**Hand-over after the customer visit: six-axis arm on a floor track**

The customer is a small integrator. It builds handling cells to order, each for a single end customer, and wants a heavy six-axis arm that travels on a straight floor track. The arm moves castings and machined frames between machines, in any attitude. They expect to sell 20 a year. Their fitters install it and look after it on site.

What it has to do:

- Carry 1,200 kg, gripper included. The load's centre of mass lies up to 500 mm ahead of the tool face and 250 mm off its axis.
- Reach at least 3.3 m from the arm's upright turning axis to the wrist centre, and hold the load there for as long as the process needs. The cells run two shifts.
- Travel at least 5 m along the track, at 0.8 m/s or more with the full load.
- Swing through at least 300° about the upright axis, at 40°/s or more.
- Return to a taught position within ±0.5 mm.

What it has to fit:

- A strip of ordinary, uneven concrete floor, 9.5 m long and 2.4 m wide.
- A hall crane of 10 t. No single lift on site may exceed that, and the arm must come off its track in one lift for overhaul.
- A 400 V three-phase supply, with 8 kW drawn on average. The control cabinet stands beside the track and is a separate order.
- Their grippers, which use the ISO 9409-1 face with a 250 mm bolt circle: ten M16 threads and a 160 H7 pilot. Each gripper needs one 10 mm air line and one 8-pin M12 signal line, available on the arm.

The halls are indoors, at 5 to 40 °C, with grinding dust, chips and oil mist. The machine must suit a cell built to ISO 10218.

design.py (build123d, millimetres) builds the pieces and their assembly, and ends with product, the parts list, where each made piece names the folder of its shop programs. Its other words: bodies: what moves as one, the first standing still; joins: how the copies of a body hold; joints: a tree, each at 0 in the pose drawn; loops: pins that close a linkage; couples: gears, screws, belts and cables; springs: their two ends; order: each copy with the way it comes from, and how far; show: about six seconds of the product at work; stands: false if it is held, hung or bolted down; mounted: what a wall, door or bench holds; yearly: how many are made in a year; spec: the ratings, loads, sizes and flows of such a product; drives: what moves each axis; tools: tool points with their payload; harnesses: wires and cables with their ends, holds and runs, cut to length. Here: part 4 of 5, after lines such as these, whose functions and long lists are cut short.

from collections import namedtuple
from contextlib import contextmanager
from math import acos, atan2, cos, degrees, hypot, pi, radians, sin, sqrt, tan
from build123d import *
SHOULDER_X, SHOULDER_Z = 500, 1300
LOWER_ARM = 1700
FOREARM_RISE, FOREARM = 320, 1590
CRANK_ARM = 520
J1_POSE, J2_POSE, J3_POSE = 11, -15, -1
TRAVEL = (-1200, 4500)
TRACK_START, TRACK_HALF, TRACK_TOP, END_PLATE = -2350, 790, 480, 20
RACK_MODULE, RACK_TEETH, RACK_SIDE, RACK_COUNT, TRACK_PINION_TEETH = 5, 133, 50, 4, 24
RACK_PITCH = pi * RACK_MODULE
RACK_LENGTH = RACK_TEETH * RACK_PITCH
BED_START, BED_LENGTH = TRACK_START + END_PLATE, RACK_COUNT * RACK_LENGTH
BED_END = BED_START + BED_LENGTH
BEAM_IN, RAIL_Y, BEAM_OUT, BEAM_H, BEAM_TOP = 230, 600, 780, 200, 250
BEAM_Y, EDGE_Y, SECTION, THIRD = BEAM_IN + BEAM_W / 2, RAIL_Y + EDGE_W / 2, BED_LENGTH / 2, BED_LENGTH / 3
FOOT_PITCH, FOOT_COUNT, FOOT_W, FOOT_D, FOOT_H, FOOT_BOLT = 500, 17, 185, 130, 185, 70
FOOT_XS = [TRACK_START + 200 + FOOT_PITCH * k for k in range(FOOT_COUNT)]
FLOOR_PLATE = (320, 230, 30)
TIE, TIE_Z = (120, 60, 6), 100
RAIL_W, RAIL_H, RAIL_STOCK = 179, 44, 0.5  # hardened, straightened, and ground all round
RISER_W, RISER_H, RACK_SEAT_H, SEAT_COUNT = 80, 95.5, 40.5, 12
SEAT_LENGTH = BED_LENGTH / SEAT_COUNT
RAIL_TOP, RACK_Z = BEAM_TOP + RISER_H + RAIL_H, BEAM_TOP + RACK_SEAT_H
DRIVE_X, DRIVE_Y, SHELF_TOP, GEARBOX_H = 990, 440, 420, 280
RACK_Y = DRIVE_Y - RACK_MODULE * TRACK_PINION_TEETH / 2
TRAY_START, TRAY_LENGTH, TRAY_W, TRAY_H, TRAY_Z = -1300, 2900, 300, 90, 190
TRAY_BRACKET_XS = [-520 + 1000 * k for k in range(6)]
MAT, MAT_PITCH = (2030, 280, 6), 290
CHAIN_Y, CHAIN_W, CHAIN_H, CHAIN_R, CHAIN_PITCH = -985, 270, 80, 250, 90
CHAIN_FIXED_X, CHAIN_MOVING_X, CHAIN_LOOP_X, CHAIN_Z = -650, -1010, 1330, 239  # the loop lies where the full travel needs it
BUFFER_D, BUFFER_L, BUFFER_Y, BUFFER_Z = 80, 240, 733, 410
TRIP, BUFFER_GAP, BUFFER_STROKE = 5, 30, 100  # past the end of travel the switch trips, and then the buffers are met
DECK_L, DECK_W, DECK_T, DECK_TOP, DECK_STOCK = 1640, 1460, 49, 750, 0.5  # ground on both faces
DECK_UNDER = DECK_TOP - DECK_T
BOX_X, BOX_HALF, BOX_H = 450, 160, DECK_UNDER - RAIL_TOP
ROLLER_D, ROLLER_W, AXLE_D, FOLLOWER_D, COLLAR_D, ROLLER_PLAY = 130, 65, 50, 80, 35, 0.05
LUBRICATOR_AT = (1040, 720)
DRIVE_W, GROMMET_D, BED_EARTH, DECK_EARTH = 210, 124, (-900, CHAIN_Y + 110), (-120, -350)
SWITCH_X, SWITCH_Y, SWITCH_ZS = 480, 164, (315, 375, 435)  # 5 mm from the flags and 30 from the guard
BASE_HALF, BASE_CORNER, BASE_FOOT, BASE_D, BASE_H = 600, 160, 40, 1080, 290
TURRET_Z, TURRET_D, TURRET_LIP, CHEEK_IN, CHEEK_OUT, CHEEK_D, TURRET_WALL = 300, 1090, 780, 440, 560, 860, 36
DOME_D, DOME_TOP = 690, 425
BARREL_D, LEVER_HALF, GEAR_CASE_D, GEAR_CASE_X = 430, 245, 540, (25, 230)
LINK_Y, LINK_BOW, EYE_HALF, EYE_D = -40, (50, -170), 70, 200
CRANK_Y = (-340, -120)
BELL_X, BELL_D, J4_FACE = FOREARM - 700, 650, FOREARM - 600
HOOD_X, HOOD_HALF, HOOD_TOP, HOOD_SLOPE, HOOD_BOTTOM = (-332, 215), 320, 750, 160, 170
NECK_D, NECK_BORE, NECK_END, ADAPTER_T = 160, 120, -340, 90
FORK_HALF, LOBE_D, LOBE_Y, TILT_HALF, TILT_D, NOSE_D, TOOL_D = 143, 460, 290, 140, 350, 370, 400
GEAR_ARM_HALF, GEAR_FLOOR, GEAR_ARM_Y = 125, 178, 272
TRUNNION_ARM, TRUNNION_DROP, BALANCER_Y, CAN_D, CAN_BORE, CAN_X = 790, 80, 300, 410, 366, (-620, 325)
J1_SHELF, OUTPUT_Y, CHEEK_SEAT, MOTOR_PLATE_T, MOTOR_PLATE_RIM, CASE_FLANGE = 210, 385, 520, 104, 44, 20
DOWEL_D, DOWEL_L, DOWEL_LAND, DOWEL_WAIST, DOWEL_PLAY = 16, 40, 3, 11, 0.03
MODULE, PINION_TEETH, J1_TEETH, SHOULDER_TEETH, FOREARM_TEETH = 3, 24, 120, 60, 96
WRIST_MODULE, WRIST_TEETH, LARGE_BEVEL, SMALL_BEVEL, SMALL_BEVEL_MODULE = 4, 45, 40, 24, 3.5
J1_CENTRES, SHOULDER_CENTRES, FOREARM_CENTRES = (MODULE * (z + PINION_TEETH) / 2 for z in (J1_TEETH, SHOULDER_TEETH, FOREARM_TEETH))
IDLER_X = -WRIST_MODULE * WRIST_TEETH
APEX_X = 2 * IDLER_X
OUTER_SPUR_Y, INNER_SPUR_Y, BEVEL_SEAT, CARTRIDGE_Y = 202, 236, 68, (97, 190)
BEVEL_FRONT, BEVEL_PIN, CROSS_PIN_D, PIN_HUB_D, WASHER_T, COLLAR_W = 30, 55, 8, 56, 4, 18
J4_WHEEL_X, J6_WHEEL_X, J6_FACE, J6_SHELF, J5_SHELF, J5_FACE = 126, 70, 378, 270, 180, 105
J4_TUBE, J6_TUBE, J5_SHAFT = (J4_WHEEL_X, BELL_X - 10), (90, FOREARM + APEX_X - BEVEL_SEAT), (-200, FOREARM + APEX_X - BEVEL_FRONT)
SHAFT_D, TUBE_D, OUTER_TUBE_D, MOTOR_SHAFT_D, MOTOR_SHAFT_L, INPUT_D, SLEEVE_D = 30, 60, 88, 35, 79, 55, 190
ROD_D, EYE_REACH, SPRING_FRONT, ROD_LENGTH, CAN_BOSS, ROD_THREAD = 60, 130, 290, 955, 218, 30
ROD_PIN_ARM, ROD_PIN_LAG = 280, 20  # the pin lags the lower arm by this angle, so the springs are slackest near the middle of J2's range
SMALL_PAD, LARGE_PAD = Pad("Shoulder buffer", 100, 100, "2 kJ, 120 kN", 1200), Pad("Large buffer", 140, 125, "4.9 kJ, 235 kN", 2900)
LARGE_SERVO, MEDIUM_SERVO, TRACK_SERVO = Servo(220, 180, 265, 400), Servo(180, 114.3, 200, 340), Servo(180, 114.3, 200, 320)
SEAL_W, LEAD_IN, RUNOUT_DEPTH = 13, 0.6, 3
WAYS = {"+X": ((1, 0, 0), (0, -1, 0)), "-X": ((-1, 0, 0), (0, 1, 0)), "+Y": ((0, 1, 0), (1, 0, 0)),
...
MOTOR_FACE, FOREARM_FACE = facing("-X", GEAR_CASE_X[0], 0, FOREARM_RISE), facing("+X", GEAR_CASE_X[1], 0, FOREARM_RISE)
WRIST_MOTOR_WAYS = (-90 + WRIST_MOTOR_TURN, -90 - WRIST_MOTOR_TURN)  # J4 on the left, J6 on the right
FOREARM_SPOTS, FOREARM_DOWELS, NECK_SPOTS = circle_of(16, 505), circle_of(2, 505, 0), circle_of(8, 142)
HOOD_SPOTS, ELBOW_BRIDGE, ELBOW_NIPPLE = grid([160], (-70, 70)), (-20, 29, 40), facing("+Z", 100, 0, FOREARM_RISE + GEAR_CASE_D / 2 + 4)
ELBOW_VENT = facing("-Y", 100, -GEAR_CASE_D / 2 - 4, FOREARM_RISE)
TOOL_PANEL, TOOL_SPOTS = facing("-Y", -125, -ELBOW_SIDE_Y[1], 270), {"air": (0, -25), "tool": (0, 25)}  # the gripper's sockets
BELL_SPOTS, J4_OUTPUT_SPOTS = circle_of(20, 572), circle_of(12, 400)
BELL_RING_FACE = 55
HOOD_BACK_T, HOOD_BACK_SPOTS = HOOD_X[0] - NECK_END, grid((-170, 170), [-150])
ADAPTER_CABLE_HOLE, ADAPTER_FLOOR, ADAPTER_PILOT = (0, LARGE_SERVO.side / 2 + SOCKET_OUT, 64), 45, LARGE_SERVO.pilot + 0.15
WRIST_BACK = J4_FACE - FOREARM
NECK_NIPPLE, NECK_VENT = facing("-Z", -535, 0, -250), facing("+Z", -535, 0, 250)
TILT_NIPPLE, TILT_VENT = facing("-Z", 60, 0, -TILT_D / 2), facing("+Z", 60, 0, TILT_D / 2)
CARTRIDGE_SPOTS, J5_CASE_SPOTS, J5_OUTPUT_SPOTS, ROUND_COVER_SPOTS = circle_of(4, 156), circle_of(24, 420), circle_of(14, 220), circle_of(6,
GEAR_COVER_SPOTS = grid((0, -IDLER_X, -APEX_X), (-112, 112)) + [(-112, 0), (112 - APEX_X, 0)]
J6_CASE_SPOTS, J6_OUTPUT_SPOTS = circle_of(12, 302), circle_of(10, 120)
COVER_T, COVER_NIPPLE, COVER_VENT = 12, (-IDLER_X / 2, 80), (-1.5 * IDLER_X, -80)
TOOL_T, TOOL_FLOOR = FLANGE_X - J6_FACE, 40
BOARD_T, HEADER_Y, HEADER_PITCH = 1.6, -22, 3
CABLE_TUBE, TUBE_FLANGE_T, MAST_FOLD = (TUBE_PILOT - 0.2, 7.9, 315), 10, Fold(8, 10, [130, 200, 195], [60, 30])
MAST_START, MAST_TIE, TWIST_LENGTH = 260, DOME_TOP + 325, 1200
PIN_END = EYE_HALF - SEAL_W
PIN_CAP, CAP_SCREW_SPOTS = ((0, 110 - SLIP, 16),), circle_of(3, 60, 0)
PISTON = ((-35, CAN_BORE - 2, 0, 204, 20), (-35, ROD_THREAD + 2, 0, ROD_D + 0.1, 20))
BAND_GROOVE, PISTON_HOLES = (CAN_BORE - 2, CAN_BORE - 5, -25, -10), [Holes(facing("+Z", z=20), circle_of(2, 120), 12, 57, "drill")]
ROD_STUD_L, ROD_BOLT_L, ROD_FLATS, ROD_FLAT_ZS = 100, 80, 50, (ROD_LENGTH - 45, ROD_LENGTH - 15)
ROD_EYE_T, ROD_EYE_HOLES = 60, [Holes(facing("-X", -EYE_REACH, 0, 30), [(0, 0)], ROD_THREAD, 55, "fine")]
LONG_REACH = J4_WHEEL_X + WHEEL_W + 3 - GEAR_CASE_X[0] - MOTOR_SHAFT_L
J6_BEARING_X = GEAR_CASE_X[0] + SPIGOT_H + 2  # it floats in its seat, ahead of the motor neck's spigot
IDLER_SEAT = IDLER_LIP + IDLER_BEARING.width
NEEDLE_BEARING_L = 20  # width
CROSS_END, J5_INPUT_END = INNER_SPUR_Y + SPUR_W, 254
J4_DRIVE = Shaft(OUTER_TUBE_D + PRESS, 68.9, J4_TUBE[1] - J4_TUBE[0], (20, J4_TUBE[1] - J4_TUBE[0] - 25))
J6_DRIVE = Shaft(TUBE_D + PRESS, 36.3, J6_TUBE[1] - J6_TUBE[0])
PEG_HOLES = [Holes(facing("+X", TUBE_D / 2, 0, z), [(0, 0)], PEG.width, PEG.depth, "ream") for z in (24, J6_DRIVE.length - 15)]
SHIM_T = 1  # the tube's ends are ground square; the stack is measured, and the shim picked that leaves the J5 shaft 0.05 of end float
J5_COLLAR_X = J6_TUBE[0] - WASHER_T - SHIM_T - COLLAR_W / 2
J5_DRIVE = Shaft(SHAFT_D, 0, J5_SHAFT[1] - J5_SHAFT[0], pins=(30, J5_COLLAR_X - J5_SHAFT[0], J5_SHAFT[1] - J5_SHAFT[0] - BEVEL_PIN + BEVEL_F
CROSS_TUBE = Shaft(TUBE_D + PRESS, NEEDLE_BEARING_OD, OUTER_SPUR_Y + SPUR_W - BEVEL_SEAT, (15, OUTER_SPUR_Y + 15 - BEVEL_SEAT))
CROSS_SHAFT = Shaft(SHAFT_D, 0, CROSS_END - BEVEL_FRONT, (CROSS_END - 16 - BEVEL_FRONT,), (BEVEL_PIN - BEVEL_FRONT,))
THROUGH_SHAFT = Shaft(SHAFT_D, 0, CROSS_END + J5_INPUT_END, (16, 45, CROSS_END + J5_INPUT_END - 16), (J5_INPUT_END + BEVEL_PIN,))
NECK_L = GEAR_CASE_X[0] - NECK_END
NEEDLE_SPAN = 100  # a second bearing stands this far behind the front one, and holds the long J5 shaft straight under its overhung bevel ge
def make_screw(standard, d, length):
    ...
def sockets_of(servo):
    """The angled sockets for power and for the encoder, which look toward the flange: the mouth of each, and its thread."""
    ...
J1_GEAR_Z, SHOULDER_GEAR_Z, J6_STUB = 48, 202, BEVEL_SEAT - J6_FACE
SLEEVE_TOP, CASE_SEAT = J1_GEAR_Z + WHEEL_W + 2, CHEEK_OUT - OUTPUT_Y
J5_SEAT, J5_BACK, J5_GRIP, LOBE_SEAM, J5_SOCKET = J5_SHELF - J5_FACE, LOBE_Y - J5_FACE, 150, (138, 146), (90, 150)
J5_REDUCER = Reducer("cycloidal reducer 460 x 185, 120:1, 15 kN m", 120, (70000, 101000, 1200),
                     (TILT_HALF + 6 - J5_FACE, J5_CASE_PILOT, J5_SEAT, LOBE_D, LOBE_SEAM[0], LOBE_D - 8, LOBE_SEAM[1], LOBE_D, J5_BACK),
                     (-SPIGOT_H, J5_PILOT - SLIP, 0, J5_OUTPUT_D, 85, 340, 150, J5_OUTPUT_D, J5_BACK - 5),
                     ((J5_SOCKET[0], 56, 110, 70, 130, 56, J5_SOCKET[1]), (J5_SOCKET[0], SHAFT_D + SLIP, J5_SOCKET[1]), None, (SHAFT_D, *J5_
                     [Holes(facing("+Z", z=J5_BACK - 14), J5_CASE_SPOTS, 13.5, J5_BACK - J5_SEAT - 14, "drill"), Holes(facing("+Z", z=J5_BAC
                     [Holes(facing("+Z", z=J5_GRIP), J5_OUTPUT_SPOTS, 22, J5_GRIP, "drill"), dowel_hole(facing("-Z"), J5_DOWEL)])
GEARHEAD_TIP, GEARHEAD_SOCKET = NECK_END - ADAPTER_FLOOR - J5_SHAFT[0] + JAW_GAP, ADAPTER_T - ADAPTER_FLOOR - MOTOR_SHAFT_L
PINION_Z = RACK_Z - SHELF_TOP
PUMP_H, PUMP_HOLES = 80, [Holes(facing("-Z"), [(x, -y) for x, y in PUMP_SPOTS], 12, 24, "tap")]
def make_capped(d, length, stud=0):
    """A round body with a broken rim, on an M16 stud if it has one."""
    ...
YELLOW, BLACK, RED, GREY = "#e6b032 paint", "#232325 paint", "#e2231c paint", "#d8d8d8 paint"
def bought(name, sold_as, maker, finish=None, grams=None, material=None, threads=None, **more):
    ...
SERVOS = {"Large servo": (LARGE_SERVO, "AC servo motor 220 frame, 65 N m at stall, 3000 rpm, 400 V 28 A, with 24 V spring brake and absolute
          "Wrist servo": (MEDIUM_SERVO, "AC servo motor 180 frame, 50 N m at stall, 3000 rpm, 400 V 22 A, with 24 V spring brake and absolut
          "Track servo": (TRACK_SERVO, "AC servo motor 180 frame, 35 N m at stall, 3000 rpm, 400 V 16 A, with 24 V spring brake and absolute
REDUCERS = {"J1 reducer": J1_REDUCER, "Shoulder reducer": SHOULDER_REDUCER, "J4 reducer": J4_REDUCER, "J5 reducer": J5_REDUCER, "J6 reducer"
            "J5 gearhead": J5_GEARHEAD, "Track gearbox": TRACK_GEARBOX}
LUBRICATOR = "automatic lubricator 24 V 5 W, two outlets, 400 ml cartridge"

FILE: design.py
bought("Lubricator cartridge", LUBRICATOR, (make_capped, 86, 125), "#2f8f35 plastic", 480, "PP")


# ======== Frames of the links, as posed ========

WORLD = Location()
ARM = Pos(0, 0, DECK_TOP) * Rot(0, 0, 180)
TURRET = ARM * Rot(0, 0, J1_POSE)
SHOULDER = TURRET * Pos(SHOULDER_X, 0, SHOULDER_Z)
LOWER = SHOULDER * Rot(0, J2_POSE, 0)
CRANK = SHOULDER * Rot(0, -J3_POSE, 0)
LINK = CRANK * Pos(-CRANK_ARM, 0, 0) * Rot(0, J2_POSE + J3_POSE, 0)
UPPER = LOWER * Pos(0, 0, LOWER_ARM) * Rot(0, -J2_POSE - J3_POSE, 0)
WRIST = UPPER * Pos(FOREARM, 0, FOREARM_RISE)
ROD_SPAN = polar(-ROD_PIN_ARM, ROD_PIN_LAG - J2_POSE, TRUNNION_ARM, TRUNNION_DROP)
BALANCER = TURRET * Pos(TRUNNION_X, BALANCER_Y, TRUNNION_Z) * Rot(0, -degrees(atan2(ROD_SPAN[1], ROD_SPAN[0])), 0)
ROD_EYE_X = hypot(*ROD_SPAN)
PISTON_X = ROD_EYE_X - EYE_REACH - ROD_LENGTH
SPRING_LENGTH = SPRING_FRONT - PISTON_X


def on(frame, way, x=0, y=0, z=0):
    return frame * facing(way, x, y, z).location


def up(z, turn=0):
    return Pos(0, 0, z) * Rot(0, 0, turn)


def lying(origin, x_dir, z_dir):
    return Plane(origin, x_dir=WAYS[x_dir][0], z_dir=WAYS[z_dir][0]).location


FOREARM_AXIS = on(UPPER, "+X", z=FOREARM_RISE)


# ======== Order of assembly ========

PLACES, BODIES, JOINS, JOINTS, COUPLES, ORDER, SOCKETS = {}, {"bed": []}, [], [], [], [], {}
X, Y, Z = Vector(1, 0, 0), Vector(0, 1, 0), Vector(0, 0, 1)


def point(frame, *at):
    return [round(v, 3) for v in (frame * Pos(*at)).position] if at else point(frame, 0, 0, 0)


def along(frame, way=Z):
    return (frame * Pos(way)).position - frame.position


def copy_of(name, body, place, **joins):
    """Places one copy on a body; a keyword such as weld="Beam-1" joins it to another."""
    PLACES.setdefault(name, []).append(place)
    copy = f"{name}-{len(PLACES[name])}"
    BODIES.setdefault(body, []).append(copy)
    JOINS.extend([copy, other, how] for how, other in joins.items())
    return copy


def put(copies, way, travel):
    ORDER.append({"put": copies, "from": way, "travel": travel})
    return copies


def fit(name, body, place, travel=100, way=Z, **joins):
    """Places one copy, which comes along a way of its own frame."""
    return put([copy_of(name, body, place, **joins)], along(place, way), travel)[0]


def fit_all(name, body, places, travel=100, way=Z, **joins):
    return put([copy_of(name, body, place, **joins) for place in places], along(places[0], way), travel)


def thread_in(name, body, place, *path):
    ORDER.append({"put": [copy_of(name, body, place)], "path": path})


def came_by(*path):
    """What was fitted last came along a path."""
    ORDER[-1] = {"put": ORDER[-1]["put"], "path": path}


@contextmanager
def aside(group, *path):
    """What is fitted inside is built on the bench, and then comes in backward along the path."""
    first = len(ORDER)
    yield
    ORDER[first:] = [{"group": group, "steps": ORDER[first:]}, {"put": ["@" + group], "path": path}]


def screws(body, frame, spots, d, length, standard="ISO4762", finish="blackened steel", sideways=None):
    """Where something stands in line behind a ring of screws, each first comes in sideways by that much."""
    kind = {"ISO4762": "Cap screw", "ISO7380": "Button screw", "ISO10642": "Countersunk screw", "ISO4017": "Hexagon bolt", "ISO4026": "Set screw"}[standard]
    name = f"{kind} M{d}x{length}"
    bought(name, f"{standard} M{d}x{length}", (make_screw, standard, d, length), finish)
    places = [frame * Pos(*spot) * up(-0.03 * d * (standard == "ISO10642")) for spot in spots]
    if not sideways:
        return fit_all(name, body, places, length + 2)
    for place, spot in zip(places, spots):
        thread_in(name, body, place, along(place) * (length + 2), along(place, Vector(spot).normalized()) * sideways)


def lid(name, body, place, spots, length=12):
    fit(name, body, place, 30)
    screws(body, place * up(LID_T), spots, 6, length, "ISO7380")


def bearing(name, place, outer_body, inner_body, housing=None, journal=None, way=Z, travel=100):
    outer = copy_of(f"{name} outer ring", outer_body, place, **({"press": housing} if housing else {}))
    inner = copy_of(f"{name} inner ring", inner_body, place, **({"press": journal} if journal else {}))
    return put([outer, inner], along(place, way), travel)


def sealed_bearing(kind, mouth, outer_body, inner_body, housing):
    bearing(f"{kind} bearing", mouth * up(-SEAL_W), outer_body, inner_body, housing)
    fit(f"{kind} seal", outer_body, mouth, 20, press=housing)


def pressed(copy, *others):
    JOINS.extend([copy, other, "press"] for other in others)


def hinge(name, parent, body, place, limits=None, pose=0, **more):
    JOINTS.append({"name": name, "type": "hinge", "on": parent, "moves": body, "at": point(place), "axis": along(place), **more,
                   **({"range": [limit - pose for limit in limits]} if limits else {})})


def geared(body, parent, place, drive, ratio, between, **more):
    """A shaft that turns on its parent and follows another joint."""
    hinge(body, parent, body, place)
    COUPLES.append({"follows": body, "drive": drive, "ratio": ratio, "between": between, **more})


def reducer(name, drive, bodies, place, travel, way=Z, turn=0, case_place=None, carrier=0):
    """Case, output and input on their three bodies; the input turns on bodies[carrier]."""
    with aside(f"{name} for {drive}", along(place, way) * travel):
        copies = put([copy_of(f"{name} case", bodies[0], case_place or place), copy_of(f"{name} output", bodies[1], place),
                      copy_of(f"{name} input", bodies[2], place * up(0, turn))], along(place, way), travel)
        for holes in REDUCERS[name].output_holes:
            if holes.kind == "ream":
                fit("Diamond dowel", bodies[1], place * holes.plane.location * Pos(*holes.spots[0], -DOWEL_L / 2), 30, press=copies[1])
    geared(bodies[2], bodies[carrier], place, drive, REDUCERS[name].ratio, [copies[2], copies[1]], unit=True)
    return copies


def end(copy, by, frame, at, out, **more):
    return {"on": copy, "by": by, "at": point(frame, *at), "out": along(frame, out), **more}


def panel_sockets(body, face, spots, back, front=None):
    """A feed-through for each line; back and front name the plugs on its two sides."""
    for line, spot in spots.items():
        size, place = LINES[line], face * Pos(*spot)
        copy = fit(size.piece, body, place, 40)
        SOCKETS[f"{line} {back}"] = end(copy, size.plug, place, (0, 0, -SOCKET_L), -Z, keyed="label")
        if front:
            SOCKETS[f"{line} {front}"] = end(copy, size.plug, place, (0, 0, size.head), Z, keyed="label")


def servo(name, motor, body, rotor_body, place, turn=0):
    size = SERVOS[name][0]
    copies = [copy_of(f"{name} stator", body, place), copy_of(f"{name} rotor", rotor_body, place * up(0, turn))]
    if size is TRACK_SERVO:
        copies.append(copy_of("Encoder cap", body, place * up(size.length)))
    for name, plug, (mouth, _) in zip((motor, f"{motor} encoder"), (LINES[motor].plug, DATA.plug), sockets_of(size)):
        SOCKETS[name] = end(copies[0], plug, place, mouth, -Z, keyed="label")
    return put(copies, along(place), 100)


def geared_servo(name, motor, body, place, turn, drive, wheel, teeth, pinion="Motor pinion", reach=0, path=()):
    """A servo whose pinion is pressed on at the bench and slides into mesh with a wheel."""
    with aside(f"{motor} servo", *path or [along(place) * (100 + reach)]):
        rotor = servo(name, motor, body, f"{motor} rotor", place, turn)[1]
        gear = fit(pinion, f"{motor} rotor", place * up(-MOTOR_SHAFT_L - reach, turn), 50, -Z, press=rotor)
    screws(body, place * up(20), servo_spots(SERVOS[name][0]), 12, 40)
    if path:
        came_by(*path)
    geared(f"{motor} rotor", body, place, drive, -teeth / PINION_TEETH, [gear, wheel])


def cross_pin(body, place, shaft_copy):
    fit("Cross pin", body, on(place, "+Y", y=-27.5), 65, press=shaft_copy)


JOINTS.append({"name": "track", "type": "slide", "on": "bed", "moves": "carriage", "at": [0, 0, RAIL_TOP], "axis": X, "range": TRAVEL})
hinge("j1", "carriage", "turret", TURRET * up(TURRET_Z), (-165, 165), J1_POSE)
# J2 and J3 reach their ends only together: the controller keeps their sum between -40 and 52 degrees, which a range can't say
hinge("j2", "turret", "lower arm", on(SHOULDER, "+Y"), (-60, 100), J2_POSE, after={"j3": -20 - J3_POSE})
hinge("j3", "turret", "crank", on(SHOULDER, "-Y"), (-130, 35), J3_POSE, after={"j2": 48 - J2_POSE})
hinge("elbow", "lower arm", "forearm", on(UPPER, "+Y"))
hinge("crank pin", "crank", "rear link", on(LINK, "+Y"))
hinge("j4", "forearm", "wrist", on(WRIST, "+X", WRIST_BACK), (-360, 360))
hinge("j5", "wrist", "tilt", on(WRIST, "+Y"), (-120, 120))
hinge("j6", "tilt", "flange", on(WRIST, "+X", J6_FACE), (-360, 360))
hinge("trunnion", "turret", "balancer", on(BALANCER, "+Y"))
JOINTS.append({"name": "rod", "type": "slide", "on": "balancer", "moves": "balancer rod", "at": point(BALANCER, SPRING_FRONT, 0, 0), "axis": along(BALANCER, X),
               "range": [hypot(TRUNNION_ARM, TRUNNION_DROP) - ROD_PIN_ARM - ROD_EYE_X - 1, 824 - ROD_EYE_X]})
SIDES = {1: Rot(0, 0, 0), -1: Rot(0, 0, 180)}

def build_bed():
    floor = FLOOR_PLATE[2]
    rows = {(s, out): [Pos(x, s * y) * SIDES[s * out] for x in FOOT_XS] for y, out in ((BEAM_OUT, 1), (BEAM_IN, -1)) for s in SIDES}
    beam = lambda x, s, out=1: f"{'Edge beam' if out > 0 else 'Beam'}-{2 - s + (x > BED_START + SECTION + FOOT_W / 2)}"
    fit_all("Floor plate", "bed", sum(rows.values(), []))
    with aside("bed weldment", Z * 300):
        for (name, y), s, k in [(kind, s, k) for kind in (("Beam", BEAM_Y), ("Edge beam", EDGE_Y)) for s, k in grid(SIDES, (0.5, 1.5))]:
            fit(name, "bed", Pos(BED_START + k * SECTION, s * y, BEAM_TOP - BEAM_H / 2) * SIDES[s], 300)
        JOINS.extend([beam(BED_START, s, out), beam(BED_END, s, out), "weld"] for s, out in rows)
        JOINS.extend([beam(x, s), beam(x, s, -1), "weld"] for x, s in grid((BED_START, BED_END), SIDES))
        tie_xs = [x + FOOT_PITCH / 2 for x in FOOT_XS[:-1]]
        ties = put([copy_of("Cross tie", "bed", Pos(x, 0, TIE_Z) * Rot(0, 0, 90)) for x in tie_xs], Z, 300)
        JOINS.extend([copy, beam(x, s, -1), "weld"] for (copy, x), s in grid(zip(ties, tie_xs), SIDES))
        upright = lying((-FOOT_W / 2, 0, floor + FOOT_H), "-Z", "+X")
        for (s, out), feet in rows.items():
            put([copy_of("Foot", "bed", foot * upright, weld=beam(x, s, out)) for foot, x in zip(feet, FOOT_XS)], -Z, 300)
        for x, way, s in [(x, way, s) for x, way in ((BED_START + END_PLATE, "-X"), (BED_END - END_PLATE, "+X")) for s in SIDES]:
            fit("End lug", "bed", on(WORLD, way, x, s * END_SCREW_Y, BEAM_TOP - BEAM_H / 2), weld=beam(x, s, -1))
        for (name, y, h, carriers), s in grid((("Rail riser", RAIL_Y, RISER_H, (1, -1)), ("Rack seat", RACK_Y - RACK_SCREW_BACK, RACK_SEAT_H, (-1,))), SIDES):
            starts = [BED_START + k * SEAT_LENGTH for k in range(SEAT_COUNT)]
            seats = [fit(name, "bed", Pos(x, s * y, BEAM_TOP + h / 2)) for x in starts]
            JOINS.extend([copy, beam(x + SEAT_LENGTH / 2, s, out), "weld"] for (copy, x), out in grid(zip(seats, starts), carriers))
        for s, x in grid(SIDES, [BED_START + THIRD * (k + 0.5) for k in range(3)]):
            guard = "Service guard" if BED_START + THIRD < x < BED_END - THIRD else "Outer guard"
            fit(guard, "bed", Pos(x) * SIDES[s] * lying((0, BEAM_OUT + OUTER_GUARD_FOLD.t, GUARD_FOOT), "+Z", "-Y"), 300, X, weld=beam(x, s))
            fit("Inner guard", "bed", Pos(x) * SIDES[s] * lying((0, BEAM_IN - INNER_GUARD_FOLD.t, GUARD_FOOT), "+Z", "+Y"), 300, X, weld=beam(x, s, -1))
        for x, z, guard in zip((TRAVEL[0] - TRIP - FLAG_L / 2, TRAVEL[0] + 300, TRAVEL[1] + TRIP + FLAG_L / 2), SWITCH_ZS, (1, 1, 3)):
            fit("Switch flag", "bed", on(WORLD, "-Y", x + SWITCH_X, BEAM_IN - INNER_GUARD_FOLD.t, z), weld=f"Inner guard-{guard}")
        brackets = put([copy_of("Tray bracket", "bed", lying((x + BRACKET_T / 2, 0, 0), "-Y", "-X"), weld=beam(x, -1)) for x in TRAY_BRACKET_XS], -Y, 100)
        for k in (0, 1):
            tray = fit("Chain tray", "bed", lying((TRAY_START + TRAY_LENGTH * (k + 0.5), CHAIN_Y + TRAY_W / 2, TRAY_Z + TRAY_H), "-Z", "-Y"), 400, -X)
            JOINS.extend([tray, bracket, "weld"] for bracket in brackets[3 * k:3 * k + 3])
        fit("Connector panel", "bed", PANEL, weld="Chain tray-1")
    for (s, out), feet in rows.items():
        for spots, d, length, rise in ((LEVELLER_SPOTS, 16, 30, 30), ([(0, FOOT_BOLT)], 24, 35, FOOT_FOLD.t)):
            screws("bed", up(floor + rise), [point(foot, *spot) for foot, spot in grid(feet, spots)], d, length, "ISO4017")
            if (s, out) == (-1, 1):  # under the tray
                came_by(Z * (length + 2), Y * -400)
    rails = [Pos(BED_START + (k + 0.5) * SECTION, s * RAIL_Y, RAIL_TOP - RAIL_H / 2) for s, k in grid(SIDES, (0, 1))]
    racks = [Pos(BED_START + RACK_LENGTH * (k + (s < 0)), s * RACK_Y, RACK_Z) * SIDES[s] for s, k in grid(SIDES, range(RACK_COUNT))]
    for name, places, holes, d in (("Rack", racks, RACK_HOLES[0], 16), ("Rail", rails, RAIL_HOLES[0], 20)):
        for place in places:
            fit(name, "bed", place, 300)
        screws("bed", up(0), [point(place * holes.plane.location, *spot) for place, spot in grid(places, holes.spots)], d, 80)
    for k in (0, 1):
        place = Pos(CHAIN_FIXED_X + k * MAT[0], CHAIN_Y, TRAY_Z + TRAY_FOLD.t)
        fit("Glide mat", "bed", place)
        screws("bed", place * up(MAT[2]), MAT_SPOTS, 6, 20, "ISO10642")
        fit_all("Lock nut M6", "bed", [on(place, "-Z", *spot, -TRAY_FOLD.t) for spot in MAT_SPOTS], 15)
    screws("bed", Pos(*BED_EARTH, TRAY_Z + TRAY_FOLD.t), [(0, 0)], 8, 16, "ISO4017", "zinc steel")
    fit("Earth nut", "bed", on(WORLD, "-Z", *BED_EARTH, TRAY_Z), 20)
    panel_sockets("bed", PANEL * up(PANEL_T), PANEL_SPOTS, "inlet")
    fit("Chain lower run", "bed", Pos(CHAIN_FIXED_X, CHAIN_Y, CHAIN_Z), 200)
    screws("bed", on(WORLD, "-Z", CHAIN_FIXED_X, CHAIN_Y, TRAY_Z), CHAIN_END_SPOTS, 8, 20)


PANEL = lying((TRAY_START, CHAIN_Y, 0), "-Y", "-X")
ARM_PANEL, ARM_BUNDLE = lying((-490, 20, DECK_UNDER), "-Y", "-X"), 54
BRIDGES = {"corner": (Pos(-742, -652) * up(DECK_UNDER - BRACKET_T, 90), 58), "edge": (Pos(-735, -250) * up(DECK_UNDER, 90), 58),  # place, and the bundle's diameter
           "front": (Pos(-480, -150, DECK_UNDER), 24), "middle": (Pos(290, -150, DECK_UNDER), 24), "rear": (Pos(742, 120) * up(DECK_UNDER, 90), 22),
           "tail": (Pos(880, 680, DECK_UNDER - BRACKET_T), 12)}


def under_deck(spots, t, d=12):
    screws("carriage", on(WORLD, "-Z", z=DECK_UNDER - t), [(x, -y) for x, y in spots], d, {12: 35 if t > 10 else 30, 16: 40, 20: 60}[d])


def roller_box(number, place, left_out, guides):
    """The axle's shoulder lies outboard, where the guard is near."""
    with aside(f"roller box {number}", Z * -200):
        fit("Roller box", "carriage", place)
        for face in SKIRT_FACES + LEDGE_FACES * guides:
            seat = place * face.location
            thread_in("Guide roller", "carriage", seat, along(seat) * 65, Z * -120)
            nut = on(seat, "-Z", z=BOX_SKIRT[0] - BOX_SKIRT[1])
            thread_in("Stud nut", "carriage", nut, along(nut) * 25, along(place, Y) * face.origin.Y)
        for s, letter in zip(SIDES, "ab"):
            axis = on(place, "+Y", 0, s * ROLLER_Y + ROLLER_W / 2, ROLLER_D / 2)
            bearing("Track roller", axis, f"roller {number}{letter}", "carriage", way=-Y, travel=340)
            hinge(f"roller {number}{letter}", "carriage", f"roller {number}{letter}", axis)
        axle = on(place * SIDES[1 if left_out else -1], "+Y", z=ROLLER_D / 2)
        fit("Roller axle", "carriage", axle, 230)
        fit("Axle cap", "carriage", on(axle, "-Z"), 30)
        screws("carriage", on(axle, "-Z", z=-AXLE_CAP_TOP), [(0, 0)], 16, 40)


def build_carriage():
    with aside("carriage", X * (TRACK_START - 1300)):
        deck = fit("Deck", "carriage", up(DECK_UNDER))
        carriers = {name: fit(piece, "carriage", up(DECK_UNDER - BRACKET_T), way=-Z) for name, piece in (("corner", "Chain outrigger"), ("tail", "Lubricator bracket"))}
        for name, (place, _) in BRIDGES.items():
            fit("Tie bridge", "carriage", place * lying((-BRIDGE_FOLD.legs[0] - BRIDGE_FOLD.legs[2] / 2, 0, 0), "+X", "-Z"), weld=carriers.get(name, deck))
        fit("Arm panel", "carriage", ARM_PANEL, 50, -Y, weld=deck)
        fit("Loop hanger", "carriage", lying((0, -ARM_BUNDLE / 2, 0), "+X", "-Y"), 50, -Y, weld=deck)
        fit("Tie mount", "carriage", Pos(*BASE_TIE, DECK_TOP), 20)
        panel_sockets("carriage", ARM_PANEL * up(PANEL_T), ARM_PANEL_SPOTS, "arm", "outlet")
        for k, (x, y) in enumerate(BOX_PLACES, 1):
            roller_box(k, Pos(x, y, RAIL_TOP) * SIDES[x // BOX_X], x * y > 0, y < 0)
        under_deck([(x + a, y + b) for x, y in BOX_PLACES for a, b in BOX_SPOTS], BOX_FLANGE, 20)
        for box in PLACES["Roller box"]:
            face = box * lying((BOX_HALF, 0, 0), "+Y", "+X")
            fit("Rail wiper", "carriage", face, 30)
            lid("Wiper keeper", "carriage", face * up(WIPER_T), WIPER_SPOTS, 20)
        for s in SIDES:
            place = SIDES[s] * Pos(DRIVE_ROOT, DRIVE_Y, DECK_UNDER - DRIVE_T)
            with aside(f"drive bracket {s}", Z * -400):
                bracket = fit("Drive bracket", "carriage", place)
                for out, way in ((1, "+Y"), (-1, "-Y")):
                    side = lying((0, out * (DRIVE_W + DRIVE_CHEEK_T) / 2 + DRIVE_CHEEK_T / 2, 0), "+X", "-Y")
                    cheek = fit("Drive cheek", "carriage", place * side, 30, Z * -out, weld=bracket)
                    fit("Tube grommet", "carriage", on(place, way, CHEEK_WINDOW[0], out * (DRIVE_W / 2 + DRIVE_CHEEK_T), CHEEK_WINDOW[1]), 25, press=cheek)
        under_deck([(s * (DRIVE_ROOT + x), s * (DRIVE_Y + y)) for s in SIDES for x, y in DRIVE_SPOTS], DRIVE_T, 16)
        under_deck(OUTRIGGER_SPOTS + LUBRICATOR_SPOTS, BRACKET_T)
        screws("carriage", on(WORLD, "-Z", *DECK_EARTH, DECK_UNDER), [(0, 0)], 8, 16, "ISO4017", "zinc steel")
        fit("Switch bracket", "carriage", Pos(SWITCH_X, SWITCH_Y - SWITCH_FOLD.legs[0]) * up(DECK_UNDER - SWITCH_FOLD.t, 90), way=-Z)
        under_deck(SWITCH_BRACKET_SPOTS, SWITCH_FOLD.t)
        fit_all("Limit switch", "carriage", [on(WORLD, "-Y", SWITCH_X, SWITCH_Y, z) for z in SWITCH_ZS], 40)
        pump = Pos(*LUBRICATOR_AT, DECK_UNDER)
        put([copy_of("Lubricator pump", "carriage", pump), copy_of("Lubricator cartridge", "carriage", pump * up(PUMP_H))], Z, 100)
        screws("carriage", on(pump, "-Z", z=-BRACKET_T), PUMP_HOLES[0].spots, 12, 35)
    for guard in PLACES["Service guard"]:
        lid("Guard hatch", "bed", guard * WINDOW_FACE.location, WINDOW_SPOTS, 8)
    for s, drive in ((-1, "track a"), (1, "track b")):
        place = SIDES[s] * Pos(DRIVE_X, DRIVE_Y, SHELF_TOP)
        rolled = s * DRIVE_X - BED_START
        turn = -90 - s * 360 / TRACK_PINION_TEETH * (rolled / RACK_PITCH % 1)
        with aside(f"{drive} gearbox", Z * 400):
            pinion = f"Track pinion-{(s + 3) // 2}"
            geared(f"{drive} pinion", "carriage", place, "track", -s * 360 / TRACK_PINION_TEETH / RACK_PITCH, [pinion, f"Rack-{int(rolled // RACK_LENGTH) + 1 + RACK_COUNT * (s < 0)}"])
            _, output, _ = reducer("Track gearbox", f"{drive} pinion", ("carriage", f"{drive} pinion", f"{drive} rotor"), place * up(0, turn), 100, case_place=place)
            fit("Track pinion", f"{drive} pinion", place * up(PINION_Z, turn), 60, -Z, press=output)
            fit("Pinion washer", f"{drive} pinion", on(place, "-Z", z=PINION_Z), 20)
            screws(f"{drive} pinion", on(place, "-Z", z=PINION_Z - PINION_WASHER_T), [(0, 0)], 12, 25)
        screws("carriage", SIDES[s] * on(WORLD, "+Y", DRIVE_ROOT, DRIVE_Y + GEARBOX_HALF + 16, DECK_UNDER - DRIVE_T), [(x, -z) for x, z in MESH_SPOTS], 12, 16, "ISO4026")
        screws("carriage", place * up(20), GEARBOX_SPOTS, 12, 35)
        servo("Track servo", drive, "carriage", f"{drive} rotor", place * up(GEARBOX_H, 180), turn - 180)
        screws("carriage", place * up(GEARBOX_H + 20), servo_spots(TRACK_SERVO), 12, 40)
        fit("Oil nozzle", "carriage", place * Pos(*OILER_SPOT), 120)
    fit("Chain upper run", "carriage", Pos(CHAIN_MOVING_X, CHAIN_Y, CHAIN_Z + 2 * CHAIN_R), 600)
    screws("carriage", on(WORLD, "-Z", CHAIN_MOVING_X, CHAIN_Y, DECK_UNDER - BRACKET_T), CHAIN_END_SPOTS, 12, 40)
    for (x, way), s in grid(zip(STOP_XS, (-1, 1)), SIDES):
        place = Pos(x, s * BUFFER_Y, BEAM_TOP) * SIDES[way]
        thread_in("Stop block", "bed", place * lying((0, STOP_T / 2, 0), "+X", "-Y"), X * way * 1000)
        screws("bed", place * up(STOP_FOOT), grid(STOP_SCREW_XS, [0]), 20, 80)
        came_by(Z * 140, Y * s * -31, Z * 300)  # between rail and guard
        thread_in("Track buffer", "bed", on(place, "-X", z=BUFFER_Z - BEAM_TOP), X * way * -30, Z * 23, Y * s * -70, Z * 300)
    for x, face, way in ((TRACK_START, TRACK_START, -1), (BED_END, BED_END + END_PLATE, 1)):
        fit("End plate", "bed", lying((x, 0, 0), "+Y", "+X"), way=Z * way)
        screws("bed", Pos(face) * SIDES[way] * lying((0, 0, 0), "+Y", "+X"), END_PLATE_SPOTS, 16, 40)
        lid("End cover", "bed", Pos(face, END_COVER_Y, TRACK_TOP) * SIDES[-way], END_COVER_SPOTS)


BOARD = ARM * Pos(*BOARD_AT, BATTERY_FLOOR + STANDOFF)


def grease_ports(body, nipple, vent):
    fit("Grease nipple", body, nipple, 20)
    fit("Vent plug", body, vent, 20)


def buffers(pad, body, frame, *seats):
    for seat in seats:
        fit(pad.piece, body, frame * seat.location, 30)


def build_base():
    base = fit("Base", "carriage", ARM, 400)
    fit("J1 stop pin", "carriage", ARM * Pos(*J1_STOP_AT), 160, press=base)
    screws("carriage", ARM * up(BASE_FOOT), BASE_BOLTS, 24, 80, "ISO4017", YELLOW)
    fit_all("Standoff", "carriage", [BOARD * Pos(*spot, -STANDOFF) for spot in BOARD_SPOTS], 200)
    fit("Battery board", "carriage", BOARD, 200)
    screws("carriage", BOARD * up(BOARD_T), BOARD_SPOTS, 3, 8)
    lid("Battery", "carriage", ARM * Pos(*BATTERY_AT, BATTERY_FLOOR), BATTERY_SPOTS)
    axis = TURRET * up(TURRET_Z)
    sleeve = reducer("J1 reducer", "j1", ("carriage", "turret", "j1 input"), axis, 300, case_place=ARM * up(TURRET_Z), carrier=1)[2]
    screws("carriage", ARM * up(J1_SHELF + 40), J1_CASE_SPOTS, 20, 80)
    wheel = fit("J1 gear", "j1 input", axis * up(J1_GEAR_Z), press=sleeve)
    fit("Centre seal", "j1 input", axis * up(SLEEVE_TOP), 20, press=sleeve)
    fit("Turret", "turret", TURRET, 300)
    for spots in (J1_OUTPUT_SPOTS[:5] + J1_OUTPUT_SPOTS[6:], J1_OUTPUT_SPOTS[5:6]):
        screws("turret", axis * up(40), spots, 20, 70)
    came_by(Z * 720, along(TURRET, Y) * 120, Z * 1000)  # under the rear stop
    dome = TURRET * up(DOME_TOP)
    past_buffer = Z * 450, along(TURRET, X) * 150, Z * 1000
    with aside("cable tube", *past_buffer):
        tube = fit("Cable tube", "turret", dome * up(TUBE_FLANGE_T + 10 - CABLE_TUBE[2]))
        fit("Tube flange", "turret", dome, weld=tube)
        for mouth in (dome * up(TUBE_FLANGE_T + 10), on(PLACES["Cable tube"][0], "-Z")):
            fit("Tube grommet", "turret", mouth, 25, press=tube)
    screws("turret", dome * up(TUBE_FLANGE_T), TUBE_SPOTS, 8, 20)
    came_by(*past_buffer)
    geared_servo("Large servo", "j1", "turret", dome * Pos(0, J1_CENTRES) * up(0, -90), meshing(J1_TEETH, 90) + 90, "j1 input", wheel, J1_TEETH, path=past_buffer)
    fit("Cable mast", "turret", dome * Pos(MAST_START, MAST_SPOTS[0][1]) * up(0, 180))
    screws("turret", dome * up(MAST_FOLD.t), MAST_SPOTS, 12, 25)
    grease_ports("turret", dome * Pos(*J1_NIPPLE), dome * Pos(*J1_VENT))
    buffers(SMALL_PAD, "turret", TURRET, *FRONT_PADS)
    buffers(LARGE_PAD, "turret", TURRET, CRANK_PAD)


def build_shoulder():
    sides = {"j2": ("+Y", 1, "lower arm", J2_POSE), "j3": ("-Y", -1, "crank", J3_POSE)}
    with aside("lower arm and linkage", Z * 1200):
        crank = fit("Crank", "crank", CRANK)
        buffers(LARGE_PAD, "crank", CRANK, ARM_PAD)
        fit("Crank pin", "crank", CRANK * CRANK_PIN_FACE.location, 420)
        screws("crank", CRANK * CRANK_PIN_FACE.location * up(16), LINK_PIN_SPOTS, 12, 35)
        with aside("rear link", along(LINK, Y) * 500):
            link = fit("Rear link", "rear link", LINK)
            fit("Grease nipple", "rear link", LINK * EYE_NIPPLE.location, 20)
            for face, pin_body in zip(EYE_FACES, ("crank", "crank", "forearm", "forearm")):
                sealed_bearing("Link", LINK * face.location, "rear link", pin_body, link)
        cap = on(CRANK, "+Y", -CRANK_ARM, LINK_Y + PIN_END) * up(0, 180)
        fit("Pin cap", "crank", cap, 30)
        screws("crank", cap * up(16), CAP_SCREW_SPOTS, 12, 35, "ISO10642")  # flush, to pass the rear stop
        fit("Hub pin", "crank", on(CRANK, "+Y", y=HUB_END - 105), 120, press=crank)
        with aside("lower arm", along(LOWER, Y) * 90, along(LOWER, X) * 900):
            arm = fit("Lower arm", "lower arm", LOWER)
            bearing("Hub bearing", on(LOWER, "-Y", y=HUB_END), "lower arm", "crank", arm)
            buffers(SMALL_PAD, "lower arm", LOWER, *LEVER_PADS)
    thread_in(LARGE_PAD.piece, "turret", TURRET * REAR_PAD.location, along(TURRET * REAR_PAD.location) * 110, along(TURRET, Y) * 1000)
    for joint, (way, s, body, pose) in sides.items():
        place, cover = on(SHOULDER, way, y=s * OUTPUT_Y), on(SHOULDER, way, y=s * CHEEK_OUT)
        shaft_end = reducer("Shoulder reducer", joint, ("turret", body, f"{joint} input"), place * up(0, pose), 260, turn=-pose, case_place=place)[2]
        screws(body, place * up(150, pose), SHOULDER_OUTPUT_SPOTS, 20, 180)
        wheel = fit("Shoulder gear", f"{joint} input", place * up(SHOULDER_GEAR_Z), press=shaft_end)
        fit("Plate O-ring", "turret", cover * up(CASE_FLANGE))
        fit("Motor plate", "turret", cover)
        screws("turret", cover * up(MOTOR_PLATE_RIM), SHOULDER_CASE_SPOTS, 20, 90, finish=YELLOW)
        grease_ports("turret", cover * Pos(*SHOULDER_NIPPLE, MOTOR_PLATE_T), cover * Pos(*SHOULDER_VENT, MOTOR_PLATE_T))
        fit("Cheek grommet", "turret", on(TURRET, way, CHEEK_CABLE_HOLE[0], s * CHEEK_OUT, CHEEK_CABLE_HOLE[1]), 35, press="Turret-1")
        for x, letter in zip(SHOULDER_MOTOR_XS, "ab"):
            geared_servo("Large servo", f"{joint} {letter}", "turret", cover * Pos(x, 0, MOTOR_PLATE_T), meshing(SHOULDER_TEETH, 180 * (x < 0)), f"{joint} input", wheel, SHOULDER_TEETH)


def build_balancer():
    axis, eye = on(BALANCER, "+X"), on(BALANCER, "+Y", ROD_EYE_X, -ROD_EYE_T / 2)
    with aside("balancer", along(axis) * -1100):
        can = fit("Balancer can", "balancer", BALANCER)
        fit("Long bush", "balancer", axis * up(CAN_X[1]), 70, press=can)
        for place in (on(BALANCER, "+Y", y=CAN_BOSS), on(BALANCER, "-Y", y=-CAN_BOSS)):
            fit("Short bush", "balancer", place, 40, press=can)
        for name in ("Outer spring", "Inner spring"):
            fit(name, "balancer", on(BALANCER, "-X", SPRING_FRONT), 950)
        with aside("spring plate", along(axis) * -300):  # a press holds it down on the springs until its bolt is tight
            fit("Spring plate", "balancer rod", axis * up(PISTON_X))
            fit("Wear band", "balancer rod", axis * up(PISTON_X + BAND_GROOVE[2]), 30, -Z)
        with aside("balancer rod", along(axis) * 1000):
            fit("Long bush", "balancer rod", eye * up(ROD_EYE_T), 70, press=fit("Rod eye", "balancer rod", eye))
            fit("Rod stud", "balancer rod", axis * up(ROD_EYE_X - EYE_REACH + ROD_STUD_L / 2), 60, -Z)
            fit("Balancer rod", "balancer rod", axis * up(PISTON_X), 60, -Z)
        fit("Rod bolt", "balancer rod", on(BALANCER, "-X", PISTON_X + PISTON[0][0]), 200)
        fit("Balancer cap", "balancer", on(BALANCER, "-X", CAN_X[0]), 30)
        screws("balancer", on(BALANCER, "-X", CAN_X[0] - 16), CAP_SPOTS, 12, 40, finish=YELLOW)
    for name, body, place, travel, way in (("Trunnion pin", "turret", TURRET * TRUNNION_FACES[0].location, 80, along(TURRET, Y)),
                                           ("Trunnion pin", "turret", TURRET * TRUNNION_FACES[1].location, 95, along(TURRET, -X)),
                                           ("Rod pin", "lower arm", LOWER * ROD_PIN_FACE.location, 150, along(LOWER * Rot(0, -ROD_PIN_LAG, 0)))):
        thread_in(name, body, place, along(place) * travel, way * 2200)
        screws(body, place * up(12), SMALL_PIN_SPOTS, 10, 30, "ISO10642")
        came_by(along(place) * 50, way * 2200)
    fit("Counterweight", "crank", CRANK * Plane.XZ.offset(-CRANK_Y[1]).location, 700, -X)
    screws("crank", CRANK * WEIGHT_FACE.location, WEIGHT_SPOTS, 20, 80)


def build_elbow():
    with aside("elbow housing", along(LOWER) * 700):
        housing = fit("Elbow housing", "forearm", UPPER)
        for face in BARREL_FACES:
            sealed_bearing("Elbow", UPPER * face.location, "forearm", "lower arm", housing)
        fit("Motor neck", "forearm", UPPER * MOTOR_FACE.location)
        screws("forearm", FOREARM_AXIS * up(GEAR_CASE_X[0] + 35), NECK_SPOTS, 8, 50)
        for name, spot in zip(("Forearm dowel", "Diamond dowel"), FOREARM_DOWELS):
            fit(name, "forearm", UPPER * FOREARM_FACE.location * Pos(*spot, -DOWEL_L / 2), 30, press=housing)
        grease_ports("forearm", UPPER * ELBOW_NIPPLE.location, UPPER * ELBOW_VENT.location)
        panel_sockets("forearm", UPPER * TOOL_PANEL.location, TOOL_SPOTS, "socket")
    for face in PIN_FACES:
        fit("Elbow pin", "lower arm", LOWER * face.location, 170)
        screws("lower arm", LOWER * face.location * up(20), ELBOW_PIN_SPOTS, 16, 45)
        fit("Grease nipple", "lower arm", LOWER * face.location * up(20), 20)
    for face in LEVER_FACES:
        fit("Link pin", "forearm", UPPER * face.location, 240)
        screws("forearm", UPPER * face.location * up(16), LINK_PIN_SPOTS, 12, 35)
        fit("Grease nipple", "forearm", UPPER * face.location * up(16), 20)
    for face in DISC_FACES:
        lid("Elbow disc", "lower arm", LOWER * face.location, ELBOW_DISC_SPOTS)

def bevel_shaft(name, body, place, apex, travel):
    """An inner shaft, pinned to its bevel gear on the bench and then pushed through its tube."""
    with aside(body, along(apex) * -travel):
        shaft_copy = fit(name, body, place)
        gear = fit("Small bevel gear", body, apex, 40, -Z, press=shaft_copy)
        cross_pin(body, apex * up(BEVEL_PIN), shaft_copy)
        fit("Thrust washer", body, apex * up(BEVEL_SEAT - WASHER_T), travel)
    return shaft_copy, gear


def needle_bearings(body, place, length, tube, front_depths=(0,)):
    for mouth, depth in [(on(place, "-Z"), 0), *grid([place * up(length)], front_depths)]:
        seat = mouth * up(-depth - NEEDLE_BEARING_L)
        put([copy_of("Needle cup", body, seat, press=tube), copy_of("Needle cage", body, seat)], along(mouth), depth + 30)


def thrust_collar(body, place, shaft_copy, travel, shim=0):
    """A thrust bearing and a pinned collar, which come from below and keep an inner shaft from sliding up in its tube."""
    fit("Thrust washer", body, place * up(COLLAR_W / 2 + shim), travel, -Z)
    if shim:
        fit("Shim ring", body, place * up(COLLAR_W / 2), travel, -Z)
    fit("Shaft collar", body, place, travel, -Z)
    cross_pin(body, place, shaft_copy)


def cartridge_bearings(axis, tube_body):
    """The front bearing's shoulder sets the mounting distance of the bevel gear whose hub lies against it."""
    housing = fit("Bearing cartridge", "wrist", axis * up(CARTRIDGE_Y[0]))
    return [bearing("Cross bearing", on(axis, way, z=z), "wrist", tube_body, housing, travel=30)[1] for way, z in zip(("-Z", "+Z"), CARTRIDGE_Y)]


def cartridge(axis, tube_body):
    """A cross tube on two bearings, with its bevel gear and the needle bearings of the shaft inside."""
    races, place = cartridge_bearings(axis, tube_body), axis * up(BEVEL_SEAT)
    tube = fit("Cross tube", tube_body, place, 150)
    pressed(tube, *races)
    fit("Tube collar", tube_body, axis, 50, press=tube)
    fit_all("Large key", tube_body, [place * up(z) for z in CROSS_TUBE.keys], 15, X)
    needle_bearings(tube_body, place, CROSS_TUBE.length, tube)
    return tube, fit("Large bevel gear", tube_body, axis, 50, -Z, press=tube)


def build_wrist():
    """The inner shafts drive J5, and the tubes round them drive J6. Gives the two bevel gears in the neck."""
    body = fit("Wrist body", "wrist", WRIST)
    pivot, idler, neck = (on(WRIST, "-Y", x) for x in (0, IDLER_X, APEX_X))
    with aside("tilt housing", along(WRIST, X) * 500):
        housing, nose = fit("Tilt housing", "tilt", WRIST), on(WRIST, "+X")
        bearing("Tilt bearing", pivot * up(TILT_HALF), "tilt", "wrist", housing)  # its inner ring floats on the cartridge
        grease_ports("tilt", WRIST * TILT_NIPPLE.location, WRIST * TILT_VENT.location)
        with aside("j6 reducer", along(nose) * 350):
            stub = reducer("J6 reducer", "j6", ("tilt", "flange", "j6 input"), nose * up(J6_FACE), 100, turn=180 / LARGE_BEVEL)[2]
            last_bevel = fit("Large bevel gear", "j6 input", nose * up(0, 180 / LARGE_BEVEL), 50, -Z, press=stub)
        screws("tilt", nose * up(J6_SHELF + 25), J6_CASE_SPOTS, 12, 45)
        fit("Tool flange", "flange", nose * up(J6_FACE))
        screws("flange", nose * up(J6_FACE + TOOL_FLOOR), J6_OUTPUT_SPOTS, 20, 70, finish=YELLOW)
    lobe = on(WRIST, "+Y", y=J5_FACE)
    reducer("J5 reducer", "j5", ("wrist", "tilt", "j5 input"), lobe, 160, turn=180)
    screws("wrist", lobe * J5_REDUCER.case_holes[0].plane.location, J5_CASE_SPOTS, 12, 120)
    screws("tilt", lobe * up(J5_GRIP), J5_OUTPUT_SPOTS, 20, 180)
    with aside("pivot cartridge", along(pivot) * 550):
        pivot_tube, pivot_bevel = cartridge(pivot, "j6 pivot tube")
        with aside("through shaft", along(pivot) * -260):
            through = fit("Through shaft", "j5 input", pivot * up(-J5_INPUT_END))
            thrust_collar("j5 input", pivot * up(BEVEL_PIN), through, 330)
        fit("Thrust washer", "j5 input", pivot * up(INNER_SPUR_Y - WASHER_T))
        fit_all("Small key", "j5 input", [pivot * up(z - J5_INPUT_END) for z in THROUGH_SHAFT.keys], 15, X)
    with aside("neck cartridge", along(neck) * 280):
        neck_tube, neck_bevel = cartridge(neck, "j6 neck tube")
        cross, neck_small_bevel = bevel_shaft("Cross shaft", "j5 neck shaft", neck * up(BEVEL_FRONT), neck, 230)
        fit("Thrust washer", "j5 neck shaft", neck * up(INNER_SPUR_Y - WASHER_T))
        fit("Small key", "j5 neck shaft", neck * up(BEVEL_FRONT + CROSS_SHAFT.keys[0]), 15, X)
    for axis in (pivot, neck):
        screws("wrist", axis * up(CARTRIDGE_Y[1]), CARTRIDGE_SPOTS, 8, 25)
    axle = fit("Idler axle", "wrist", idler * up(FORK_HALF), 140, press=body)
    geared("j6 pivot tube", "wrist", pivot, "j6 input", -1, [pivot_bevel, last_bevel])
    for joint, name, y, first, last, seats, way in (("j6", "Outer wrist gear", OUTER_SPUR_Y, "j6 pivot tube", "j6 neck tube", (pivot_tube, neck_tube), -1),
                                                    ("j5", "Inner wrist gear", INNER_SPUR_Y, "j5 input", "j5 neck shaft", (through, cross), 1)):
        front, rear = fit(name, first, pivot * up(y), press=seats[0]), fit(name, last, neck * up(y), press=seats[1])
        with aside(f"{joint} idler", along(idler) * 100):
            middle = fit("Idler gear", f"{joint} idler", idler * up(y))
            bearing("Idler bearing", idler * up(y + IDLER_SEAT), f"{joint} idler", "wrist", middle, axle)
            fit("Bore circlip", f"{joint} idler", idler * up(y + IDLER_SEAT), 20)
        fit(*(("Idler spacer", "wrist", idler) if joint == "j6" else ("Shaft circlip", "wrist", idler * up(y + IDLER_SEAT))))
        geared(f"{joint} idler", "wrist", idler * up(y), first, way, [middle, front])
        geared(last, "wrist", neck * up(y), f"{joint} idler", -1, [rear, middle])
    for name, place, spots in (("Round cover", on(WRIST, "+Y", y=LOBE_Y), ROUND_COVER_SPOTS), ("Gear cover", pivot * up(GEAR_ARM_Y), GEAR_COVER_SPOTS)):
        fit(name, "wrist", place)
        screws("wrist", place * up(COVER_T), spots, 8, 25, "ISO10642", YELLOW)
    grease_ports("wrist", pivot * Pos(*COVER_NIPPLE, GEAR_ARM_Y + COVER_T), pivot * Pos(*COVER_VENT, GEAR_ARM_Y + COVER_T))
    grease_ports("wrist", WRIST * NECK_NIPPLE.location, WRIST * NECK_VENT.location)
    return neck_bevel, neck_small_bevel


def build_forearm():
    axis, apex, rear = FOREARM_AXIS, FOREARM + APEX_X, on(WRIST, "-X", APEX_X)
    tube_turn, shaft_turn = 180 / LARGE_BEVEL, 180 / SMALL_BEVEL
    with aside("forearm and wrist", along(axis) * 700):
        neck_bevel, neck_small_bevel = build_wrist()
        with aside("inner drive shafts", along(axis) * -260):
            place = axis * up(J6_TUBE[0], tube_turn)
            tube = fit("J6 drive tube", "j6 drive", place)
            needle_bearings("j6 drive", place, J6_DRIVE.length, tube, (NEEDLE_SPAN, 0))
            fit("Tube collar", "j6 drive", rear, 150, -Z, press=tube)
            with aside("rear cartridge", along(axis) * 150):
                pressed(tube, *cartridge_bearings(rear, "j6 drive"))
            fit("Peg key", "j6 drive", place * PEG_HOLES[1].plane.location, 15)
            bevel = fit("Large bevel gear", "j6 drive", on(axis * up(apex, tube_turn), "-Z"), 50, -Z, press=tube)
            inner, inner_bevel = bevel_shaft("J5 drive shaft", "j5 drive", axis * up(J5_SHAFT[0], shaft_turn), on(axis * up(apex, shaft_turn), "-Z"), 1600)
            thrust_collar("j5 drive", axis * up(J5_COLLAR_X, shaft_turn), inner, 320, SHIM_T)
        screws("wrist", rear * up(CARTRIDGE_Y[1]), CARTRIDGE_SPOTS, 8, 25)
        back = on(axis, "-Z", z=J4_FACE)
        geared("j6 drive", "wrist", back, "j6 neck tube", -1, [bevel, neck_bevel])
        geared("j5 drive", "wrist", back, "j5 neck shaft", -1, [inner_bevel, neck_small_bevel])
        with aside("j4 reducer", along(back) * 1400):
            sleeve = reducer("J4 reducer", "j4", ("forearm", "wrist", "j4 drive"), back, 100, turn=-tube_turn)[2]
            fit("Bell ring", "forearm", axis * up(BELL_X), 120)
        screws("wrist", back * up(86), J4_OUTPUT_SPOTS, 16, 110)
        with aside("j4 drive tube", along(axis) * -1300):
            tube_place = axis * up(J4_TUBE[0], tube_turn)
            outer = fit("J4 drive tube", "j4 drive", tube_place, press=sleeve)
            journal = fit("J4 sleeve", "j4 drive", axis, 160, -Z, press=outer)
            bearing("J4 bearing", on(axis, "-Z", z=GEAR_CASE_X[1]), "forearm", "j4 drive", journal=journal, travel=150)
            fit_all("Large key", "j4 drive", [tube_place * Pos((OUTER_TUBE_D - TUBE_D) / 2, 0, z) for z in J4_DRIVE.keys], 15, X)
        forearm = fit("Forearm", "forearm", axis, 1300, -Z)
        screws("forearm", axis * up(BELL_X + BELL_RING_FACE), BELL_SPOTS, 12, 80, "ISO10642", YELLOW, 400)
        j4_wheel = fit("J4 gear", "j4 drive", axis * up(J4_WHEEL_X, tube_turn), 650, -Z, press=outer)
        fit("Peg key", "j6 drive", place * PEG_HOLES[0].plane.location, 15)
        j6_wheel = fit("J6 gear", "j6 drive", axis * up(J6_WHEEL_X, tube_turn), 500, -Z, press=tube)
        bearing("J6 bearing", on(axis, "-Z", z=J6_BEARING_X), "forearm", "j6 drive", journal=j6_wheel, travel=420)
        fit("Pinned coupling hub", "j5 drive", axis * up(J5_SHAFT[0], shaft_turn), 50, -Z, press=inner)
        fit("Coupling spider", "j5 drive", axis * up(J5_SHAFT[0], shaft_turn), 30, -Z)
        cross_pin("j5 drive", axis * up(J5_SHAFT[0] + J5_DRIVE.pins[0], shaft_turn), inner)
    screws("forearm", axis * up(GEAR_CASE_X[1] + 35), FOREARM_SPOTS, 16, 60, finish=YELLOW, sideways=40)
    face = UPPER * MOTOR_FACE.location
    for joint, way, wheel, pinion, reach, roll in (("j4", WRIST_MOTOR_WAYS[0], j4_wheel, "Long pinion", LONG_REACH, 0), ("j6", WRIST_MOTOR_WAYS[1], j6_wheel, "Motor pinion", 0, 180)):
        geared_servo("Wrist servo", joint, "forearm", face * Pos(*polar(FOREARM_CENTRES, way)) * up(0, way + roll), meshing(FOREARM_TEETH, way, 180 - tube_turn) - way - roll,
                     f"{joint} drive", wheel, FOREARM_TEETH, pinion, reach)
    adapter = face * up(NECK_L)
    fit("Motor adapter", "forearm", adapter)
    head, turn = adapter * up(ADAPTER_FLOOR), 180 - shaft_turn
    with aside("j5 gearhead", along(head) * 280):
        output = reducer("J5 gearhead", "j5 drive", ("forearm", "j5 drive", "j5 rotor"), head * up(0, turn), 100, case_place=head)[1]
        fit("Keyed coupling hub", "j5 drive", head * up(GEARHEAD_TIP, turn), 50, -Z, press=output)
    screws("forearm", head * up(20), NECK_SPOTS, 8, 80)
    servo("Large servo", "j5", "forearm", "j5 rotor", adapter * up(ADAPTER_T), turn)
    return screws("forearm", adapter * up(ADAPTER_T + 20), servo_spots(LARGE_SERVO), 12, 40)[-1]


def close_covers():
    with aside("hood", along(UPPER) * 700):
        hood = fit("Hood", "forearm", UPPER * lying((0, -HOOD_HALF, HOOD_BOTTOM), "+Z", "+Y"))
        fit("Hood back", "forearm", UPPER * lying((NECK_END, 0, 0), "+Y", "+X"), 50, -Z, weld=hood)
    screws("forearm", UPPER * up(HOOD_TOP), HOOD_SPOTS, 6, 12, "ISO7380")
    screws("forearm", UPPER * MOTOR_FACE.location * up(NECK_L + ADAPTER_T), HOOD_BACK_SPOTS, 8, 100)
    hatch, rearward = LOWER * HATCH_FACE.location, along(TURRET, -X) * 2500
    thread_in("Arm hatch", "lower arm", hatch, along(hatch) * 30, along(hatch, X) * 298, rearward)
    screws("lower arm", hatch * up(LID_T), HATCH_SPOTS, 6, 12, "ISO7380")
    came_by(along(hatch) * 20, along(hatch, X) * 60, rearward)
    lid("Battery lid", "carriage", ARM * up(BATTERY_BOX_TOP), LID_SPOTS)
    lid("Inlet cover", "bed", Pos(0, CHAIN_Y, PANEL_TOP), INLET_COVER_SPOTS, 16)


build_bed()
build_carriage()
build_base()
build_shoulder()
build_balancer()
build_elbow()
LAST_MOTOR_SCREW = build_forearm()
close_covers()


# ======== Wiring ========
# All rails come from the control cabinet, whose stop circuit opens the main contactors, and end at the connector panel:
#   400 V three-phase from one servo amplifier a motor, and 24 V for its brake, on a power plug
#   5 V and serial data of the axis board, 0.3 A an encoder: a cable for each track motor, with 6 V from the cabinet's battery, and one trunk with 24 V for the arm
#   24 V of the I/O board: two end switches, the home switch, the lubricator and the gripper, each on its own M12 cable; and the gripper's air
# Earth: each motor has its own on pin 3; the site's lead lands on the bolt in the tray, and 10 mm2 goes on from there to the deck.
# The main harness ends at the panel under the deck. The arm's harness unplugs there, and lifts out with the arm through the deck's hole.
# In the base, the battery board splits the trunk among the arm's eight encoders, makes their 5 V, and adds 6 V from the battery.

TIE_OFFSET = 29
MOTORS = [line for line, size in LINES.items() if size in (LARGE_POWER, POWER)]
ARM_MOTORS = [motor for motor in MOTORS if motor in ARM_LINES]
# By itself each cable bears its motor's stall current: 30 A on 6 mm2, and 23 A on 4 mm2.
AMPS = {**dict.fromkeys(MOTORS, 18), "j2 a": 20, "j2 b": 20, "j4": 21, "j5": 21, "j6": 14, "track a": 14, "track b": 14}
ENCODER_CORES = [("+5V", "brown 0.5 mm2", 0.3), ("GND", "white 0.5 mm2", 0.3), ("DATA+", "green", 0.02), ("DATA-", "yellow", 0.02), ("BACKUP", "pink", 0.001), ("GND", "grey", 0.001)]
SIGNAL_CORES = [("+24V", "1", "brown", 0.25), ("0V", "3", "blue", 0.25), ("SIGNAL", "4", "black", 0.02)]
TOOL_CORES = [("+24V", "white 0.75 mm2", 1.5), ("0V", "brown 0.75 mm2", 1.5), *[(f"IO{k}", colour, 0.2) for k, colour in enumerate(("green", "yellow", "grey", "pink", "blue", "red"), 1)]]
PAIR_COLOURS = ("brown", "green", "yellow", "grey", "pink", "blue", "orange", "violet")


def encoder_nets(ref, motor):
    """The nets of one encoder at a plug of the battery board."""
    return [f"{motor} {net}" if "DATA" in net else f"{net} {ref}" if net == "+5V" else net for net, _, _ in ENCODER_CORES]


BOARD_PLUGS = {"J2": ARM_MOTORS[:4], "J3": ARM_MOTORS[4:]}
TRUNK_CORES = [*[(f"{motor} DATA+", colour, 0.02) for motor, colour in zip(ARM_MOTORS, PAIR_COLOURS)], ("+24V", "red 0.75 mm2", 0.6),
               *[(f"{motor} DATA-", "white", 0.02) for motor in ARM_MOTORS], ("GND", "black 0.75 mm2", 0.6)]
ENCODER_CABLE = {"kind": "4x0.25 + 2x0.5 screened twisted pair torsion robot cable", "d": 6.5}
